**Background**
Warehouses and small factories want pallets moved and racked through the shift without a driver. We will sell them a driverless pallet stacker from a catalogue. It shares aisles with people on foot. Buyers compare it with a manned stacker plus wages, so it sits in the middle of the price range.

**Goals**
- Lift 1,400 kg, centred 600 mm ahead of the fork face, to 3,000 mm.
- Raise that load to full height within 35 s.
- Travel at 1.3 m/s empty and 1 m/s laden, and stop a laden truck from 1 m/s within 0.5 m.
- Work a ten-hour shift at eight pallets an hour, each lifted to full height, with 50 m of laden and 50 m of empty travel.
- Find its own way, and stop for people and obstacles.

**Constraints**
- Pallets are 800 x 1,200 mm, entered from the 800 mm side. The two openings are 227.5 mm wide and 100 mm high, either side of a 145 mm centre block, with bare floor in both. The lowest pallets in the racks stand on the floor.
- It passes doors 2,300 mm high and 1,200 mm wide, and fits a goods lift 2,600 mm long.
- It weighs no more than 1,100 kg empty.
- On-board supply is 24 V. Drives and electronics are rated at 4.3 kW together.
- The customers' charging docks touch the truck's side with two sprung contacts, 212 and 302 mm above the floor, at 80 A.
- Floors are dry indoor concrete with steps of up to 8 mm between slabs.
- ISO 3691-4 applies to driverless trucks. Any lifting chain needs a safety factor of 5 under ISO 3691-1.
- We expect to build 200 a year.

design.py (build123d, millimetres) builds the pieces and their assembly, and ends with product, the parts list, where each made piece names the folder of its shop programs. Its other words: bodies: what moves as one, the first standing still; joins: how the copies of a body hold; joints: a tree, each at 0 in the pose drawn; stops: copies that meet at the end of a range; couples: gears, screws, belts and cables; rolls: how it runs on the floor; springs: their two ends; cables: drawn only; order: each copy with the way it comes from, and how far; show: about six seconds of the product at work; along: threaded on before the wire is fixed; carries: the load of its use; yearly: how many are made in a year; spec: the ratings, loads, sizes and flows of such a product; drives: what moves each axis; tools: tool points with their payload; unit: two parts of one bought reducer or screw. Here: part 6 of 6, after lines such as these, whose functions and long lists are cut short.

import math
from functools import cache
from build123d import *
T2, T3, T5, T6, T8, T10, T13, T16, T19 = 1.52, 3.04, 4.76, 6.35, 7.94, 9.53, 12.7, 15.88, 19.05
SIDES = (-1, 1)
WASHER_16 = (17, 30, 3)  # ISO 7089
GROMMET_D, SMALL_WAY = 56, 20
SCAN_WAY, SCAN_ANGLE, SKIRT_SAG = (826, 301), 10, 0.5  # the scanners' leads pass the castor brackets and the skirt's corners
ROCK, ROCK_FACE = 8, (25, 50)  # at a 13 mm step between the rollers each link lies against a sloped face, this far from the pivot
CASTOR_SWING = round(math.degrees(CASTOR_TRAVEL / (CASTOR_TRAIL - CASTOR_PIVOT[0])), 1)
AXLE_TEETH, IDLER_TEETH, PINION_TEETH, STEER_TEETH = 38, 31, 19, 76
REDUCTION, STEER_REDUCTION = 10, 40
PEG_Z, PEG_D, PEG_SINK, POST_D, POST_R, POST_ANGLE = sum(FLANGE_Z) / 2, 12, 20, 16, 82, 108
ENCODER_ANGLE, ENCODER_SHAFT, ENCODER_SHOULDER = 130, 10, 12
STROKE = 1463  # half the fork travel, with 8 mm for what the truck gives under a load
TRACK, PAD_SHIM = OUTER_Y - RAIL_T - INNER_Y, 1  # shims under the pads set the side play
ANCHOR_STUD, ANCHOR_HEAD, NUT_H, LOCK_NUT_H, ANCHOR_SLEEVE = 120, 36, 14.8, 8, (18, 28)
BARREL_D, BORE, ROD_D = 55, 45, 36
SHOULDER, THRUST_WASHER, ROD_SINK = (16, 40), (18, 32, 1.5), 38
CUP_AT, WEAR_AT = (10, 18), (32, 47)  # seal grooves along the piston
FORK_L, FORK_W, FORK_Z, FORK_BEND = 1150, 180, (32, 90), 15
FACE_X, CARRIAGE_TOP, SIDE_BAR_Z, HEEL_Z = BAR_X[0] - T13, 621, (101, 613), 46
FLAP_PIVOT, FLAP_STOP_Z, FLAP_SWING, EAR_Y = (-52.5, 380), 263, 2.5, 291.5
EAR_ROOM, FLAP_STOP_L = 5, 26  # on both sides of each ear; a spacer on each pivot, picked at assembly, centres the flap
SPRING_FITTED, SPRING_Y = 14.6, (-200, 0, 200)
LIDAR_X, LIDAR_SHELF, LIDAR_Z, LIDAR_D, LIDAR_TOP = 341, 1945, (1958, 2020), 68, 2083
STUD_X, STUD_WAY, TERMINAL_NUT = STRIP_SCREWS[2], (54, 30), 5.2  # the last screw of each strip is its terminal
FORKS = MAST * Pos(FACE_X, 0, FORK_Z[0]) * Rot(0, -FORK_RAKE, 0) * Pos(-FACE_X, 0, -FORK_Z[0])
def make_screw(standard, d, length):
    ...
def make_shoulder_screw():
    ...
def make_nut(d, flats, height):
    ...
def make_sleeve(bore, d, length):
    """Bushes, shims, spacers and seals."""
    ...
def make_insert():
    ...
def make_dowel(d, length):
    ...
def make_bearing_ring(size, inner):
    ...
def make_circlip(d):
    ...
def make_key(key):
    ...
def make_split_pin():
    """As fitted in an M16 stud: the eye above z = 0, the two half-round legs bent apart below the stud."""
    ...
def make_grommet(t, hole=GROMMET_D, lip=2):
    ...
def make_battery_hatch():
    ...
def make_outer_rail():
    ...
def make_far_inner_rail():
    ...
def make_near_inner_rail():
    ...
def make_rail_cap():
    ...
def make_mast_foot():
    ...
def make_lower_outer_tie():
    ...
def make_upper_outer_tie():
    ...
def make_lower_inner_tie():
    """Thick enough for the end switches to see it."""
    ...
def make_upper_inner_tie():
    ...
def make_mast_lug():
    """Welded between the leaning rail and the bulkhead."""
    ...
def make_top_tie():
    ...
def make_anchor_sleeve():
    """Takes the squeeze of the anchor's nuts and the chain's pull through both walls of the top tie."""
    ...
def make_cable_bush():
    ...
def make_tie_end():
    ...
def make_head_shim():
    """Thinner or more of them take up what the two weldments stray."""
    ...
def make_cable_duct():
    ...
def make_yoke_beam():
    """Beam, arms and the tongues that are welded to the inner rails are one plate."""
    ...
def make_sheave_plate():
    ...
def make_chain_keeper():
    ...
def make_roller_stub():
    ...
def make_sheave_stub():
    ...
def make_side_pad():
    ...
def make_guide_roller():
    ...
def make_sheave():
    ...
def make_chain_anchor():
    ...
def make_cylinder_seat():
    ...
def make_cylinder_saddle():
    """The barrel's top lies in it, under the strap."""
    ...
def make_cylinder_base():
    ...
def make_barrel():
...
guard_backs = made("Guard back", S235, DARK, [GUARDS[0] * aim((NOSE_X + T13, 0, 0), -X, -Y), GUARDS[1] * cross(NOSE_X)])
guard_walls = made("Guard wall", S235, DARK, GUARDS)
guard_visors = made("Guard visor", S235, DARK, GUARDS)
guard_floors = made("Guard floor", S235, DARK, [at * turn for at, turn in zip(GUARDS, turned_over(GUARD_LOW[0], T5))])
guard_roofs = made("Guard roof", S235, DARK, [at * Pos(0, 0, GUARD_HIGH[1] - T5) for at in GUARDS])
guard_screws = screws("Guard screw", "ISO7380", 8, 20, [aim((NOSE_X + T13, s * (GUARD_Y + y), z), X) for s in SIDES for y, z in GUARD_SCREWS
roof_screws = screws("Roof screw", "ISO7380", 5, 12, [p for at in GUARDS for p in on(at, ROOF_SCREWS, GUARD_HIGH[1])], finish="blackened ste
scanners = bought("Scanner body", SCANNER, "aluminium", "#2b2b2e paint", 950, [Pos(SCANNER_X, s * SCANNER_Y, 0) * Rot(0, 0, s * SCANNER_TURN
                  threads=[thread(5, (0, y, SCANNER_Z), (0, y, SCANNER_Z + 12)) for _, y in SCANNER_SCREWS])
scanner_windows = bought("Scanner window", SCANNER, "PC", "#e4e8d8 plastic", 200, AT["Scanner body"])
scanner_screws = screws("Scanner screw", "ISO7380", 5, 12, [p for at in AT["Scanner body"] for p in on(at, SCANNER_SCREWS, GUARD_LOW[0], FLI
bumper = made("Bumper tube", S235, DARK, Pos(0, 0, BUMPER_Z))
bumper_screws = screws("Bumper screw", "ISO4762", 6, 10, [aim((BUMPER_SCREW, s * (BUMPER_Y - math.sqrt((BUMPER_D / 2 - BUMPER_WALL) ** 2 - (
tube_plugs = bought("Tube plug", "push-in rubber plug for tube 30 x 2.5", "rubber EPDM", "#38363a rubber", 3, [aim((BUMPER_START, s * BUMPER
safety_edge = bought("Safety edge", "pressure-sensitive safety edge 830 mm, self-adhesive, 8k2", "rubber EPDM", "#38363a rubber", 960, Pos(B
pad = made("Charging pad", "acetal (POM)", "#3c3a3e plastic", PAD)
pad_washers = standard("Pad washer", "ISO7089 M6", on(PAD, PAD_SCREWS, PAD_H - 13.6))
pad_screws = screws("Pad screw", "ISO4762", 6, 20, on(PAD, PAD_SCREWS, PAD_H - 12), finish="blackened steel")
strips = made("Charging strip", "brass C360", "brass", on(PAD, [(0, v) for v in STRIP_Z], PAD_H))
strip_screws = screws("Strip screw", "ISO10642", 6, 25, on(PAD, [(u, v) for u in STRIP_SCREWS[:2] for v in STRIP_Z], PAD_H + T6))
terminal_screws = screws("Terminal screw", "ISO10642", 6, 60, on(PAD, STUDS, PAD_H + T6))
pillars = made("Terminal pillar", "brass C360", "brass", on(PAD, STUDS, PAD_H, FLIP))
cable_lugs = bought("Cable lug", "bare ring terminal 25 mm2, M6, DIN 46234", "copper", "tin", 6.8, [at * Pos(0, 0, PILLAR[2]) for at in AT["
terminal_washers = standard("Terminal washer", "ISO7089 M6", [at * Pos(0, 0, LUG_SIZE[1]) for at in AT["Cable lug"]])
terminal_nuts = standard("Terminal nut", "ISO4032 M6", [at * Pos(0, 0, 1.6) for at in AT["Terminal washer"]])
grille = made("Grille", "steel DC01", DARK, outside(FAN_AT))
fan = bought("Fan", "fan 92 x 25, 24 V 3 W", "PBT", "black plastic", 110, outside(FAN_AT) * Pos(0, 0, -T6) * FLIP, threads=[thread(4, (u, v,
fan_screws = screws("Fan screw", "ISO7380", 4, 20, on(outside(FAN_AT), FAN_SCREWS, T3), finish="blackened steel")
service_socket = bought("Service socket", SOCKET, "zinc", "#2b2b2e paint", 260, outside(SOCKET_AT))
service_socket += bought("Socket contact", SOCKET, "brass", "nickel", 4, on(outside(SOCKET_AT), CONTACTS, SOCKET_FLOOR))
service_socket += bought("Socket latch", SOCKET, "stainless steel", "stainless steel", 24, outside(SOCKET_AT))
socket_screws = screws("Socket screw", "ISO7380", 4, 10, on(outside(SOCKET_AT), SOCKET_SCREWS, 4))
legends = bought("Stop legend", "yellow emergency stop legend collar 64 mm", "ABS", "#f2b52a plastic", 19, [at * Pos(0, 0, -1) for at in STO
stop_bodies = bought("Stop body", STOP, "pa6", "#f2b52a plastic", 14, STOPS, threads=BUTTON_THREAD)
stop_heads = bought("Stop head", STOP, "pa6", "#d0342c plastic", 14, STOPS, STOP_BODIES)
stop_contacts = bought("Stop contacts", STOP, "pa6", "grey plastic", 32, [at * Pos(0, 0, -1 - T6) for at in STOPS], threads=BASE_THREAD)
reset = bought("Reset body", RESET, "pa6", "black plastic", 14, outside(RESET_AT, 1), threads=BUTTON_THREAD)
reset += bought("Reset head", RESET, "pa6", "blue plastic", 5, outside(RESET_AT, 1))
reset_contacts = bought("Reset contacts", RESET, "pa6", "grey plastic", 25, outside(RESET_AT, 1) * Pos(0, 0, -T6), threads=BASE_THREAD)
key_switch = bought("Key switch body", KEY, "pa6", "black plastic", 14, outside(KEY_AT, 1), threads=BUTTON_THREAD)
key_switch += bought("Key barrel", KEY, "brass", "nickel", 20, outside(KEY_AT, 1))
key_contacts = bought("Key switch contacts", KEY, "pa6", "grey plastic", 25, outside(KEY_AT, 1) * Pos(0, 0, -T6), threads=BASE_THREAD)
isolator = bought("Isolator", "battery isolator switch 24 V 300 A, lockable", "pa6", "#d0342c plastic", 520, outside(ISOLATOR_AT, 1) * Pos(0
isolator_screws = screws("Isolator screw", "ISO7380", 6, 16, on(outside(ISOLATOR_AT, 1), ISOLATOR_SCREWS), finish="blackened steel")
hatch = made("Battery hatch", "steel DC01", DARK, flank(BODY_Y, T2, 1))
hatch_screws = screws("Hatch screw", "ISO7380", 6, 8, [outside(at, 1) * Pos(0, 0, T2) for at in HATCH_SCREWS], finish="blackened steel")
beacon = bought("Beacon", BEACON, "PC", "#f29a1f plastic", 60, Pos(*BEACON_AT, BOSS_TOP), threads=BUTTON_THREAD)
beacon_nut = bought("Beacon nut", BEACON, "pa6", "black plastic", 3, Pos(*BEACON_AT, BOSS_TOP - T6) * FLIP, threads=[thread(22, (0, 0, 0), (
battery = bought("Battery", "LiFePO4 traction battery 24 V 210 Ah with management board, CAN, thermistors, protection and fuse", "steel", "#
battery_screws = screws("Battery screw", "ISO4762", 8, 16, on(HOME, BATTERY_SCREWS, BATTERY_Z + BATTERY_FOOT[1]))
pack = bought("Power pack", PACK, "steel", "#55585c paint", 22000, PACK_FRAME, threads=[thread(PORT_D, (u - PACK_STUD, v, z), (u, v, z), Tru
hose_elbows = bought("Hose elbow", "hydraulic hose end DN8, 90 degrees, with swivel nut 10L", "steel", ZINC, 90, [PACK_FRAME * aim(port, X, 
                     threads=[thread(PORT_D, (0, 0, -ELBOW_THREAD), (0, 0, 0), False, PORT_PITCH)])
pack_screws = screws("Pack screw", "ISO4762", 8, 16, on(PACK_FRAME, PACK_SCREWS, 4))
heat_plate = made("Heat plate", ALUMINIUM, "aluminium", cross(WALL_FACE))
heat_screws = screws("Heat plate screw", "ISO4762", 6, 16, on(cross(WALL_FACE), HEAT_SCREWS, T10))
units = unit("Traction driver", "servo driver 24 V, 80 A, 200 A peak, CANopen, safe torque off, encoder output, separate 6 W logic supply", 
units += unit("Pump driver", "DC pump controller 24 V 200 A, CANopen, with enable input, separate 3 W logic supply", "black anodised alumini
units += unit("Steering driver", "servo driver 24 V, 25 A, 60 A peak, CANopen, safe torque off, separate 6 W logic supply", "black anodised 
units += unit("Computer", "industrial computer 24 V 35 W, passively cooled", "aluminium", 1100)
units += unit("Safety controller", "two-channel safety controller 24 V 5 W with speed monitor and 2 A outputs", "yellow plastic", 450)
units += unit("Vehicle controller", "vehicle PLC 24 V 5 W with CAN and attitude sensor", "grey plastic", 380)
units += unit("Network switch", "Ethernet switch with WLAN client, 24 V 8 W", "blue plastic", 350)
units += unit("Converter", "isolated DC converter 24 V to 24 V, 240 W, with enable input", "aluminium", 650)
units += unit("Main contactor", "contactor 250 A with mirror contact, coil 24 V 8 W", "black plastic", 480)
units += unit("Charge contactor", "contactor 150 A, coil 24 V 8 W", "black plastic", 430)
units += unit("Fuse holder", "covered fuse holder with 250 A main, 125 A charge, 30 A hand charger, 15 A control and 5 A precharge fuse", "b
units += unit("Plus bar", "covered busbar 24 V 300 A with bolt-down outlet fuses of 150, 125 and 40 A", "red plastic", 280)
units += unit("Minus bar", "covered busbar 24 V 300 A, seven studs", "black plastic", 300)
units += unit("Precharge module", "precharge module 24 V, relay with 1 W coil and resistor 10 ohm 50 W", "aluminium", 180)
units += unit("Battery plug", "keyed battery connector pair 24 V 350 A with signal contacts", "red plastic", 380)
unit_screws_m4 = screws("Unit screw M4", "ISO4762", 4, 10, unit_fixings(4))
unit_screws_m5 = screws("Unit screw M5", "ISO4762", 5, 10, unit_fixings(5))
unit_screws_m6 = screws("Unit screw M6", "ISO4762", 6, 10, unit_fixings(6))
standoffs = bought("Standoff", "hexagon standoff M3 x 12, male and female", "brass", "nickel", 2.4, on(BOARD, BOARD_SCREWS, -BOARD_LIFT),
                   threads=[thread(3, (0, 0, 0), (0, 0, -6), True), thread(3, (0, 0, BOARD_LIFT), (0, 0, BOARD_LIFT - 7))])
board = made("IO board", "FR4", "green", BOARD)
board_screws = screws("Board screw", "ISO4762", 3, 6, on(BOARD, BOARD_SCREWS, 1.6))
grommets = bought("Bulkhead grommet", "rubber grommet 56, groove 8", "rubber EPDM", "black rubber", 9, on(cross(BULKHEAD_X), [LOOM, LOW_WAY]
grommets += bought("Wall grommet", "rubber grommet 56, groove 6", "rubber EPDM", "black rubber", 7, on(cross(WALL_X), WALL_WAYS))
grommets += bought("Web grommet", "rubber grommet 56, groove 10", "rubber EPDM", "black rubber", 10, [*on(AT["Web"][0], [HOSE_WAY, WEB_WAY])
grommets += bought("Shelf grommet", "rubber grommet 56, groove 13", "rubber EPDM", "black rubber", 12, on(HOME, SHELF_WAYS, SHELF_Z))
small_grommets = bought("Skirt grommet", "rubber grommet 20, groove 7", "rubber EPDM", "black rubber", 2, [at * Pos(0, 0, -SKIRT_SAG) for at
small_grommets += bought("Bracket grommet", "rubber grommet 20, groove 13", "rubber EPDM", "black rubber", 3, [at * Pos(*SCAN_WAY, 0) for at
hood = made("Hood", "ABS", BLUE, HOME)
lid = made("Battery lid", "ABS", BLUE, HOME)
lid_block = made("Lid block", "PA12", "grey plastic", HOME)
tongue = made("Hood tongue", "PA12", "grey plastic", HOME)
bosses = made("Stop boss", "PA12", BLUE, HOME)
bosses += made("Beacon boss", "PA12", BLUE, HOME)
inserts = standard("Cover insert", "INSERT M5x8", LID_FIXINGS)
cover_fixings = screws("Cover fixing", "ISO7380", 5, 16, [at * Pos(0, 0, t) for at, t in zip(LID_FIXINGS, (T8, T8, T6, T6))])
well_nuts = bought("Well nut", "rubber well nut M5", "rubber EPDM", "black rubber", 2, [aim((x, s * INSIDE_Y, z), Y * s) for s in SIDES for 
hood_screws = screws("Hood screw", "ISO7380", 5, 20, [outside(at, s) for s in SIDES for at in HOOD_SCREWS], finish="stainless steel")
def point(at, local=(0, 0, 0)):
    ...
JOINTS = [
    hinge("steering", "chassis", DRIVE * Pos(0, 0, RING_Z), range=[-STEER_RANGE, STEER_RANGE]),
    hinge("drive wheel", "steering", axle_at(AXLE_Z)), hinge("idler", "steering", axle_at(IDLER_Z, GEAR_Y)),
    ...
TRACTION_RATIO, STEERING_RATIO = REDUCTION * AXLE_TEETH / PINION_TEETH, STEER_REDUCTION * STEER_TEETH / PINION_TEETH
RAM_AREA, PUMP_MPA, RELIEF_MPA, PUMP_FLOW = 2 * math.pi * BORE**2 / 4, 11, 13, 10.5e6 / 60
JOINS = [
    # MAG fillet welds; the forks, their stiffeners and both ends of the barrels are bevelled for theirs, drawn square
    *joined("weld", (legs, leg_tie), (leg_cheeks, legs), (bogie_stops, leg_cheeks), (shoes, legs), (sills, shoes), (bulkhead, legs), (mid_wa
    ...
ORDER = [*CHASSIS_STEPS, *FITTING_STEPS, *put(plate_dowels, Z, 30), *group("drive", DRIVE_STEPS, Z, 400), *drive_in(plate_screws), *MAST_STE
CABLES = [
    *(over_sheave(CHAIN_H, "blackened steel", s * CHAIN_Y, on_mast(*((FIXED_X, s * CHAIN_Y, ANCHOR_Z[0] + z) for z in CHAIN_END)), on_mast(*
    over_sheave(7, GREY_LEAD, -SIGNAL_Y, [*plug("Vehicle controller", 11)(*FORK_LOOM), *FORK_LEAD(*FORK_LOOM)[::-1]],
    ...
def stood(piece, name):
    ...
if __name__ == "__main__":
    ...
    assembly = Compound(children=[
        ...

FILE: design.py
        *stood(make_dowel(POST_D, 35), "Steering post"),  # Steering post
        *stood(make_gearmotor(), "Gearmotor"),  # Gearmotor
        *stood(make_gearmotor_shaft(), "Gearmotor shaft"),  # Gearmotor shaft
        *stood(make_screw(*SCREWS["Gearmotor screw"]), "Gearmotor screw"),  # Gearmotor screw
        *stood(make_angle_encoder(), "Angle encoder"),  # Angle encoder
        *stood(make_angle_encoder_shaft(), "Angle encoder shaft"),  # Angle encoder shaft
        *stood(make_screw(*SCREWS["Angle encoder screw"]), "Angle encoder screw"),  # Angle encoder screw
        *stood(make_encoder_pinion(), "Encoder pinion"),  # Encoder pinion
        *stood(make_key("encoder"), "Encoder key"),  # Encoder key
        *stood(make_circlip(ENCODER_SHAFT), "Encoder circlip"),  # Encoder circlip
        *stood(make_outer_rail(), "Outer rail"),  # Outer rail
        *stood(make_mast_foot(), "Mast foot"),  # Mast foot
        *stood(make_lower_outer_tie(), "Lower outer tie"),  # Lower outer tie
        *stood(make_upper_outer_tie(), "Upper outer tie"),  # Upper outer tie
        *stood(make_mast_lug(), "Mast lug"),  # Mast lug
        *stood(make_top_tie(), "Top tie"),  # Top tie
        *stood(make_anchor_sleeve(), "Anchor sleeve"),  # Anchor sleeve
        *stood(make_tie_end(), "Tie end"),  # Tie end
        *stood(make_cable_bush(), "Cable bush"),  # Cable bush
        *stood(make_cable_duct(), "Cable duct"),  # Cable duct
        *stood(make_cylinder_seat(), "Cylinder seat"),  # Cylinder seat
        *stood(make_cylinder_saddle(), "Cylinder saddle"),  # Cylinder saddle
        *stood(make_near_inner_rail(), "Near inner rail"),  # Near inner rail
        *stood(make_far_inner_rail(), "Far inner rail"),  # Far inner rail
        *stood(make_lower_inner_tie(), "Lower inner tie"),  # Lower inner tie
        *stood(make_upper_inner_tie(), "Upper inner tie"),  # Upper inner tie
        *stood(make_yoke_beam(), "Yoke beam"),  # Yoke beam
        *stood(make_sheave_plate(), "Sheave plate"),  # Sheave plate
        *stood(make_chain_keeper(), "Chain keeper"),  # Chain keeper
        *stood(make_rail_cap(), "Rail cap"),  # Rail cap
        *stood(make_screw(*SCREWS["Cap screw"]), "Cap screw"),  # Cap screw
        *stood(make_roller_stub(), "Roller stub"),  # Roller stub
        *stood(make_sheave_stub(), "Sheave stub"),  # Sheave stub
        *stood(make_guide_roller(), "Guide roller"),  # Guide roller
        *stood(make_sheave(), "Sheave"),  # Sheave
        *stood(make_bearing_ring("6207", True), "Guide bearing inner ring"),  # Guide bearing inner ring
        *stood(make_bearing_ring("6207", False), "Guide bearing outer ring"),  # Guide bearing outer ring
        *stood(make_circlip(35), "Stub circlip"),  # Stub circlip
        *stood(make_circlip(72), "Bore circlip"),  # Bore circlip
        *stood(make_sleeve(17, 24, PAD_SHIM), "Pad shim"),  # Pad shim
        *stood(make_side_pad(), "Side pad"),  # Side pad

        *stood(make_chain_anchor(), "Chain anchor"),  # Chain anchor
        *stood(make_sleeve(*WASHER_16), "Upper anchor washer"),  # Upper anchor washer
        *stood(make_sleeve(*WASHER_16), "Lower anchor washer"),  # Lower anchor washer
        *stood(make_nut(16, 24, NUT_H), "Upper anchor nut"),  # Upper anchor nut
        *stood(make_nut(16, 24, NUT_H), "Lower anchor nut"),  # Lower anchor nut
        *stood(make_nut(16, 24, LOCK_NUT_H), "Anchor lock nut"),  # Anchor lock nut
        *stood(make_split_pin(), "Anchor split pin"),  # Anchor split pin
        *stood(make_cylinder_base(), "Cylinder base"),  # Cylinder base
        *stood(make_barrel(), "Barrel"),  # Barrel
        *stood(make_cylinder_neck(), "Cylinder neck"),  # Cylinder neck
        *stood(make_head_nut(), "Head nut"),  # Head nut
        *stood(make_sleeve(*BUSH_SIZE), "Rod bush"),  # Rod bush
        *stood(make_sleeve(*WIPER_SIZE), "Wiper"),  # Wiper
        *stood(make_piston(), "Piston"),  # Piston
        *stood(make_piston_seal(), "Piston seal"),  # Piston seal
        *stood(make_sleeve(42, BORE - 0.08, WEAR_AT[1] - WEAR_AT[0]), "Wear ring"),  # Wear ring
        *stood(make_piston_rod(), "Piston rod"),  # Piston rod
        *stood(make_sleeve(*THRUST_WASHER), "Thrust washer"),  # Thrust washer
        *stood(make_sleeve(*WASHER_16), "Rod washer"),  # Rod washer
        *stood(make_shoulder_screw(), "Rod screw"),  # Rod screw
        *stood(make_screw(*SCREWS["Seat screw"]), "Seat screw"),  # Seat screw
        *stood(make_port_union(), "Port union"),  # Port union
        *stood(make_feed_pipe(), "Feed pipe"),  # Feed pipe
        *stood(make_hose_union(), "Hose union"),  # Hose union
        *stood(make_cylinder_strap(), "Cylinder strap"),  # Cylinder strap
        *stood(make_screw(*SCREWS["Strap screw"]), "Strap screw"),  # Strap screw
        *stood(make_carriage_plate(), "Carriage plate"),  # Carriage plate
        *stood(make_fork(), "Fork"),  # Fork
        *stood(make_fork_stiffener(), "Fork stiffener"),  # Fork stiffener
        *stood(make_tip_plate(), "Tip plate"),  # Tip plate
        *stood(make_tip_rim(), "Tip rim"),  # Tip rim
        *stood(make_heel_beam(), "Heel beam"),  # Heel beam
        *stood(make_flap_rest(), "Flap rest"),  # Flap rest
        *stood(make_upper_bar(), "Upper bar"),  # Upper bar
        *stood(make_heel_block(), "Heel block"),  # Heel block
        *stood(make_side_bar(), "Side bar"),  # Side bar
        *stood(make_roller_cheek(), "Roller cheek"),  # Roller cheek
        *stood(make_chain_bar(), "Chain bar"),  # Chain bar
        *stood(make_flap_ear(), "Flap ear"),  # Flap ear
        *stood(make_flap_blade(), "Flap blade"),  # Flap blade
        *stood(make_flap_pin(), "Flap pin"),  # Flap pin
        *stood(make_sleeve(10.5, 20, EAR_ROOM), "Flap spacer"),  # Flap spacer
        *stood(make_dowel(6, FLAP_STOP_L), "Flap stop pin"),  # Flap stop pin
        *stood(make_flap_spring(), "Flap spring"),  # Flap spring
        *stood(make_flap_sensor(), "Flap sensor"),  # Flap sensor
        *stood(make_nut(12, 18, 6), "Sensor nut"),  # Sensor nut
        *stood(make_junction_box(), "Junction box"),  # Junction box
        *stood(make_screw(*SCREWS["Junction screw"]), "Junction screw"),  # Junction screw
        *stood(make_tip_sensor(), "Tip sensor"),  # Tip sensor
        *stood(make_screw(*SCREWS["Tip screw"]), "Tip screw"),  # Tip screw
        *stood(make_end_switch(), "End switch"),  # End switch
        *stood(make_end_switch(), "Height switch"),  # Height switch
        *stood(make_screw(*SCREWS["Switch screw"]), "Switch screw"),  # Switch screw
        *stood(make_height_encoder(), "Height encoder"),  # Height encoder
        *stood(make_screw(*SCREWS["Height encoder screw"]), "Height encoder screw"),  # Height encoder screw
        *stood(make_head_bracket(), "Head bracket"),  # Head bracket
        *stood(make_head_shim(), "Head shim"),  # Head shim
        *stood(make_lidar_shelf(), "Lidar shelf"),  # Lidar shelf
        *stood(make_head_floor(), "Head floor"),  # Head floor
        *stood(make_head_chin(), "Head chin"),  # Head chin
        *stood(make_head_shell(), "Head shell"),  # Head shell
        *stood(make_head_lid(), "Head lid"),  # Head lid
        *stood(make_screw(*SCREWS["Shell screw"]), "Shell screw"),  # Shell screw
        *stood(make_lidar_body(), "Lidar body"),  # Lidar body
        *stood(make_lidar_window(), "Lidar window"),  # Lidar window
        *stood(make_lidar_cap(), "Lidar cap"),  # Lidar cap
        *stood(make_sleeve(5.3, 12, LIDAR_Z[0] - LIDAR_SHELF - T5), "Lidar spacer"),  # Lidar spacer
        *stood(make_screw(*SCREWS["Lidar screw"]), "Lidar screw"),  # Lidar screw
        *stood(make_depth_camera(), "Depth camera"),  # Depth camera
        *stood(make_screw(*SCREWS["Camera screw"]), "Camera screw"),  # Camera screw
        *stood(make_antenna(), "Antenna"),  # Antenna
        *stood(make_screw(*SCREWS["Antenna screw"]), "Antenna screw"),  # Antenna screw
        *stood(make_guard_back(), "Guard back"),  # Guard back
        *stood(make_guard_wall(), "Guard wall"),  # Guard wall
        *stood(make_guard_visor(), "Guard visor"),  # Guard visor
        *stood(make_guard_floor(), "Guard floor"),  # Guard floor
        *stood(make_guard_roof(), "Guard roof"),  # Guard roof
        *stood(make_screw(*SCREWS["Guard screw"]), "Guard screw"),  # Guard screw
        *stood(make_screw(*SCREWS["Roof screw"]), "Roof screw"),  # Roof screw
        *stood(make_scanner_body(), "Scanner body"),  # Scanner body
        *stood(make_scanner_window(), "Scanner window"),  # Scanner window
        *stood(make_screw(*SCREWS["Scanner screw"]), "Scanner screw"),  # Scanner screw
        *stood(make_bumper_tube(), "Bumper tube"),  # Bumper tube
        *stood(make_screw(*SCREWS["Bumper screw"]), "Bumper screw"),  # Bumper screw
        *stood(make_tube_plug(), "Tube plug"),  # Tube plug
        *stood(make_safety_edge(), "Safety edge"),  # Safety edge
        *stood(make_charging_pad(), "Charging pad"),  # Charging pad
        *stood(make_sleeve(6.4, 12, 1.6), "Pad washer"),  # Pad washer
        *stood(make_screw(*SCREWS["Pad screw"]), "Pad screw"),  # Pad screw
        *stood(make_charging_strip(), "Charging strip"),  # Charging strip
        *stood(make_screw(*SCREWS["Strip screw"]), "Strip screw"),  # Strip screw
        *stood(make_screw(*SCREWS["Terminal screw"]), "Terminal screw"),  # Terminal screw
        *stood(make_terminal_pillar(), "Terminal pillar"),  # Terminal pillar
        *stood(make_cable_lug(), "Cable lug"),  # Cable lug
        *stood(make_sleeve(6.4, 12, 1.6), "Terminal washer"),  # Terminal washer
        *stood(make_nut(6, 10, TERMINAL_NUT), "Terminal nut"),  # Terminal nut
        *stood(make_grille(), "Grille"),  # Grille
        *stood(make_fan(), "Fan"),  # Fan
        *stood(make_screw(*SCREWS["Fan screw"]), "Fan screw"),  # Fan screw
        *stood(make_service_socket(), "Service socket"),  # Service socket
        *stood(make_socket_contact(), "Socket contact"),  # Socket contact
        *stood(make_socket_latch(), "Socket latch"),  # Socket latch
        *stood(make_screw(*SCREWS["Socket screw"]), "Socket screw"),  # Socket screw
        *stood(make_stop_legend(), "Stop legend"),  # Stop legend
        *stood(make_button_body(), "Stop body"),  # Stop body
        *stood(make_stop_head(), "Stop head"),  # Stop head
        *stood(make_button_contacts(), "Stop contacts"),  # Stop contacts
        *stood(make_button_body(), "Reset body"),  # Reset body
        *stood(make_reset_head(), "Reset head"),  # Reset head
        *stood(make_button_contacts(), "Reset contacts"),  # Reset contacts
        *stood(make_button_body(), "Key switch body"),  # Key switch body
        *stood(make_key_barrel(), "Key barrel"),  # Key barrel
        *stood(make_button_contacts(), "Key switch contacts"),  # Key switch contacts
        *stood(make_isolator(), "Isolator"),  # Isolator
        *stood(make_screw(*SCREWS["Isolator screw"]), "Isolator screw"),  # Isolator screw
        *stood(make_battery_hatch(), "Battery hatch"),  # Battery hatch
        *stood(make_screw(*SCREWS["Hatch screw"]), "Hatch screw"),  # Hatch screw
        *stood(make_beacon(), "Beacon"),  # Beacon
        *stood(make_nut(22, 27, 6), "Beacon nut"),  # Beacon nut
        *stood(make_battery(), "Battery"),  # Battery
        *stood(make_screw(*SCREWS["Battery screw"]), "Battery screw"),  # Battery screw
        *stood(make_power_pack(), "Power pack"),  # Power pack
        *stood(make_hose_elbow(), "Hose elbow"),  # Hose elbow
        *stood(make_screw(*SCREWS["Pack screw"]), "Pack screw"),  # Pack screw
        *stood(make_heat_plate(), "Heat plate"),  # Heat plate
        *stood(make_screw(*SCREWS["Heat plate screw"]), "Heat plate screw"),  # Heat plate screw
        *stood(make_unit("Traction driver"), "Traction driver"),  # Traction driver
        *stood(make_unit("Pump driver"), "Pump driver"),  # Pump driver
        *stood(make_unit("Steering driver"), "Steering driver"),  # Steering driver
        *stood(make_unit("Computer"), "Computer"),  # Computer
        *stood(make_unit("Safety controller"), "Safety controller"),  # Safety controller
        *stood(make_unit("Vehicle controller"), "Vehicle controller"),  # Vehicle controller
        *stood(make_unit("Network switch"), "Network switch"),  # Network switch
        *stood(make_unit("Converter"), "Converter"),  # Converter
        *stood(make_unit("Main contactor"), "Main contactor"),  # Main contactor
        *stood(make_unit("Charge contactor"), "Charge contactor"),  # Charge contactor
        *stood(make_unit("Fuse holder"), "Fuse holder"),  # Fuse holder
        *stood(make_unit("Plus bar"), "Plus bar"),  # Plus bar
        *stood(make_unit("Minus bar"), "Minus bar"),  # Minus bar
        *stood(make_unit("Precharge module"), "Precharge module"),  # Precharge module
        *stood(make_unit("Battery plug"), "Battery plug"),  # Battery plug
        *stood(make_screw(*SCREWS["Unit screw M4"]), "Unit screw M4"),  # Unit screw M4
        *stood(make_screw(*SCREWS["Unit screw M5"]), "Unit screw M5"),  # Unit screw M5
        *stood(make_screw(*SCREWS["Unit screw M6"]), "Unit screw M6"),  # Unit screw M6
        *stood(make_standoff(), "Standoff"),  # Standoff
        *stood(make_io_board(), "IO board"),  # IO board
        *stood(make_screw(*SCREWS["Board screw"]), "Board screw"),  # Board screw
        *stood(make_grommet(T8), "Bulkhead grommet"),  # Bulkhead grommet
        *stood(make_grommet(T6), "Wall grommet"),  # Wall grommet
        *stood(make_grommet(T10), "Web grommet"),  # Web grommet
        *stood(make_grommet(T13), "Shelf grommet"),  # Shelf grommet
        *stood(make_grommet(T6 + SKIRT_SAG, SMALL_WAY, 1.2), "Skirt grommet"),  # Skirt grommet
        *stood(make_grommet(T13, SMALL_WAY, 1.2), "Bracket grommet"),  # Bracket grommet
        *stood(make_hood(), "Hood"),  # Hood
        *stood(make_battery_lid(), "Battery lid"),  # Battery lid
        *stood(make_lid_block(), "Lid block"),  # Lid block
        *stood(make_hood_tongue(), "Hood tongue"),  # Hood tongue
        *stood(make_stop_boss(), "Stop boss"),  # Stop boss
        *stood(make_beacon_boss(), "Beacon boss"),  # Beacon boss
        *stood(make_insert(), "Cover insert"),  # Cover insert
        *stood(make_screw(*SCREWS["Cover fixing"]), "Cover fixing"),  # Cover fixing
        *stood(make_well_nut(), "Well nut"),  # Well nut
        *stood(make_screw(*SCREWS["Hood screw"]), "Hood screw"),  # Hood screw
    ])

product = {
    "name": "Autonomous pallet stacker",
    "yearly": 200,

    "pieces": PIECES,
    "bodies": BODIES,
    "joins": JOINS,
    "joints": JOINTS,
    "stops": [{"joint": "lift", "at": 0, "between": [pistons[0], bases[0]]}, {"joint": "lift", "at": STROKE, "between": [pistons[0], head_nuts[0]]},
              {"joint": "flap", "at": 0, "between": [ears[0], stop_pins[0]]}, {"joint": "flap", "at": FLAP_SWING, "between": blade + flap_rest},
              *({"joint": name, "at": s * ROCK, "between": [links[2 * k], bogie_stops[2 * k]]} for k, name in enumerate(BOGIE_BODIES) for s in SIDES),
              *({"joint": name, "at": CASTOR_SWING, "between": [arm, fork]} for name, arm, fork in zip(ARMS, castor_arms, castor_forks))],
    "couples": [
        {"follows": "idler", "drive": "drive wheel", "ratio": -AXLE_TEETH / IDLER_TEETH, "between": [idler[0], axle_gear[0]]},
        {"follows": "drive pinion", "drive": "idler", "ratio": -IDLER_TEETH / PINION_TEETH, "between": [pinions[0], idler[0]]},
        {"follows": "rotor", "drive": "drive pinion", "ratio": REDUCTION, "between": [reducer[2], reducer[1]], "unit": True},
        {"follows": "steering pinion", "drive": "steering", "ratio": -STEER_TEETH / PINION_TEETH, "between": [pinions[1], steering_gear[0]]},
        {"follows": "encoder pinion", "drive": "steering", "ratio": -STEER_TEETH / PINION_TEETH, "between": [encoder_pinion[0], steering_gear[0]]},
        {"follows": "forks", "drive": "lift", "ratio": 1, "cable": True}],
    "springs": [{"copy": copy, "from": ["carriage", point(at)], "to": ["flap", point(at, (0, 0, SPRING_FITTED))]} for copy, at in zip(flap_springs, AT["Flap spring"])],
    "drives": [
        {"joint": "drive wheel", "by": stator + rotor, "rated": round(4.8 * TRACTION_RATIO * 0.92), "peak": round(13 * TRACTION_RATIO * 0.92), "speed": 3200 * 6 / TRACTION_RATIO, "brake": True},
        {"joint": "steering", "by": gearmotor, "rated": round(1.27 * STEERING_RATIO * 0.88), "peak": round(2.8 * STEERING_RATIO * 0.88), "speed": 90},
        {"joint": "lift", "by": [barrels[0], rods[0]], "rated": round(PUMP_MPA * RAM_AREA), "peak": round(RELIEF_MPA * RAM_AREA), "speed": round(PUMP_FLOW / RAM_AREA),
         "brake": True}],
    "tools": [{"on": forks[0], "at": point(FORKS, (FACE_X - 600, 0, FORK_Z[1])), "payload_kg": 1400}],
    "rolls": {"along": [1, 0, 0], "driven_by": "drive wheel",
              "wheels": [["drive wheel", drive_tyre[0]], *map(list, zip(LOAD_BODIES, load_tyres)), *map(list, zip(WHEELS, castor_tyres))]},
    "carries": [{"on": forks, "newtons": 13700}],
    "cables": CABLES,
    "order": ORDER,
    "show": [{"move": {"steering": 60}, "seconds": 0.6}, {"move": {"steering": -60}, "seconds": 0.8}, {"move": {"steering": 0}, "seconds": 0.5},
             {"move": {"drive wheel": -380}, "seconds": 1.2}, {"move": {"flap": FLAP_SWING}, "seconds": 0.2}, {"move": {"lift": 120}, "seconds": 0.5},
             {"move": {"drive wheel": 0}, "seconds": 1.2}, {"move": {"lift": STROKE}, "seconds": 1.6}, {"move": {"lift": 0, "flap": 0}, "seconds": 1.4}],
    "spec": {"grams": 850000, "size": [2335, None, 2080], "volts": 24, "watts": 4300, "run_hours": 10},
}
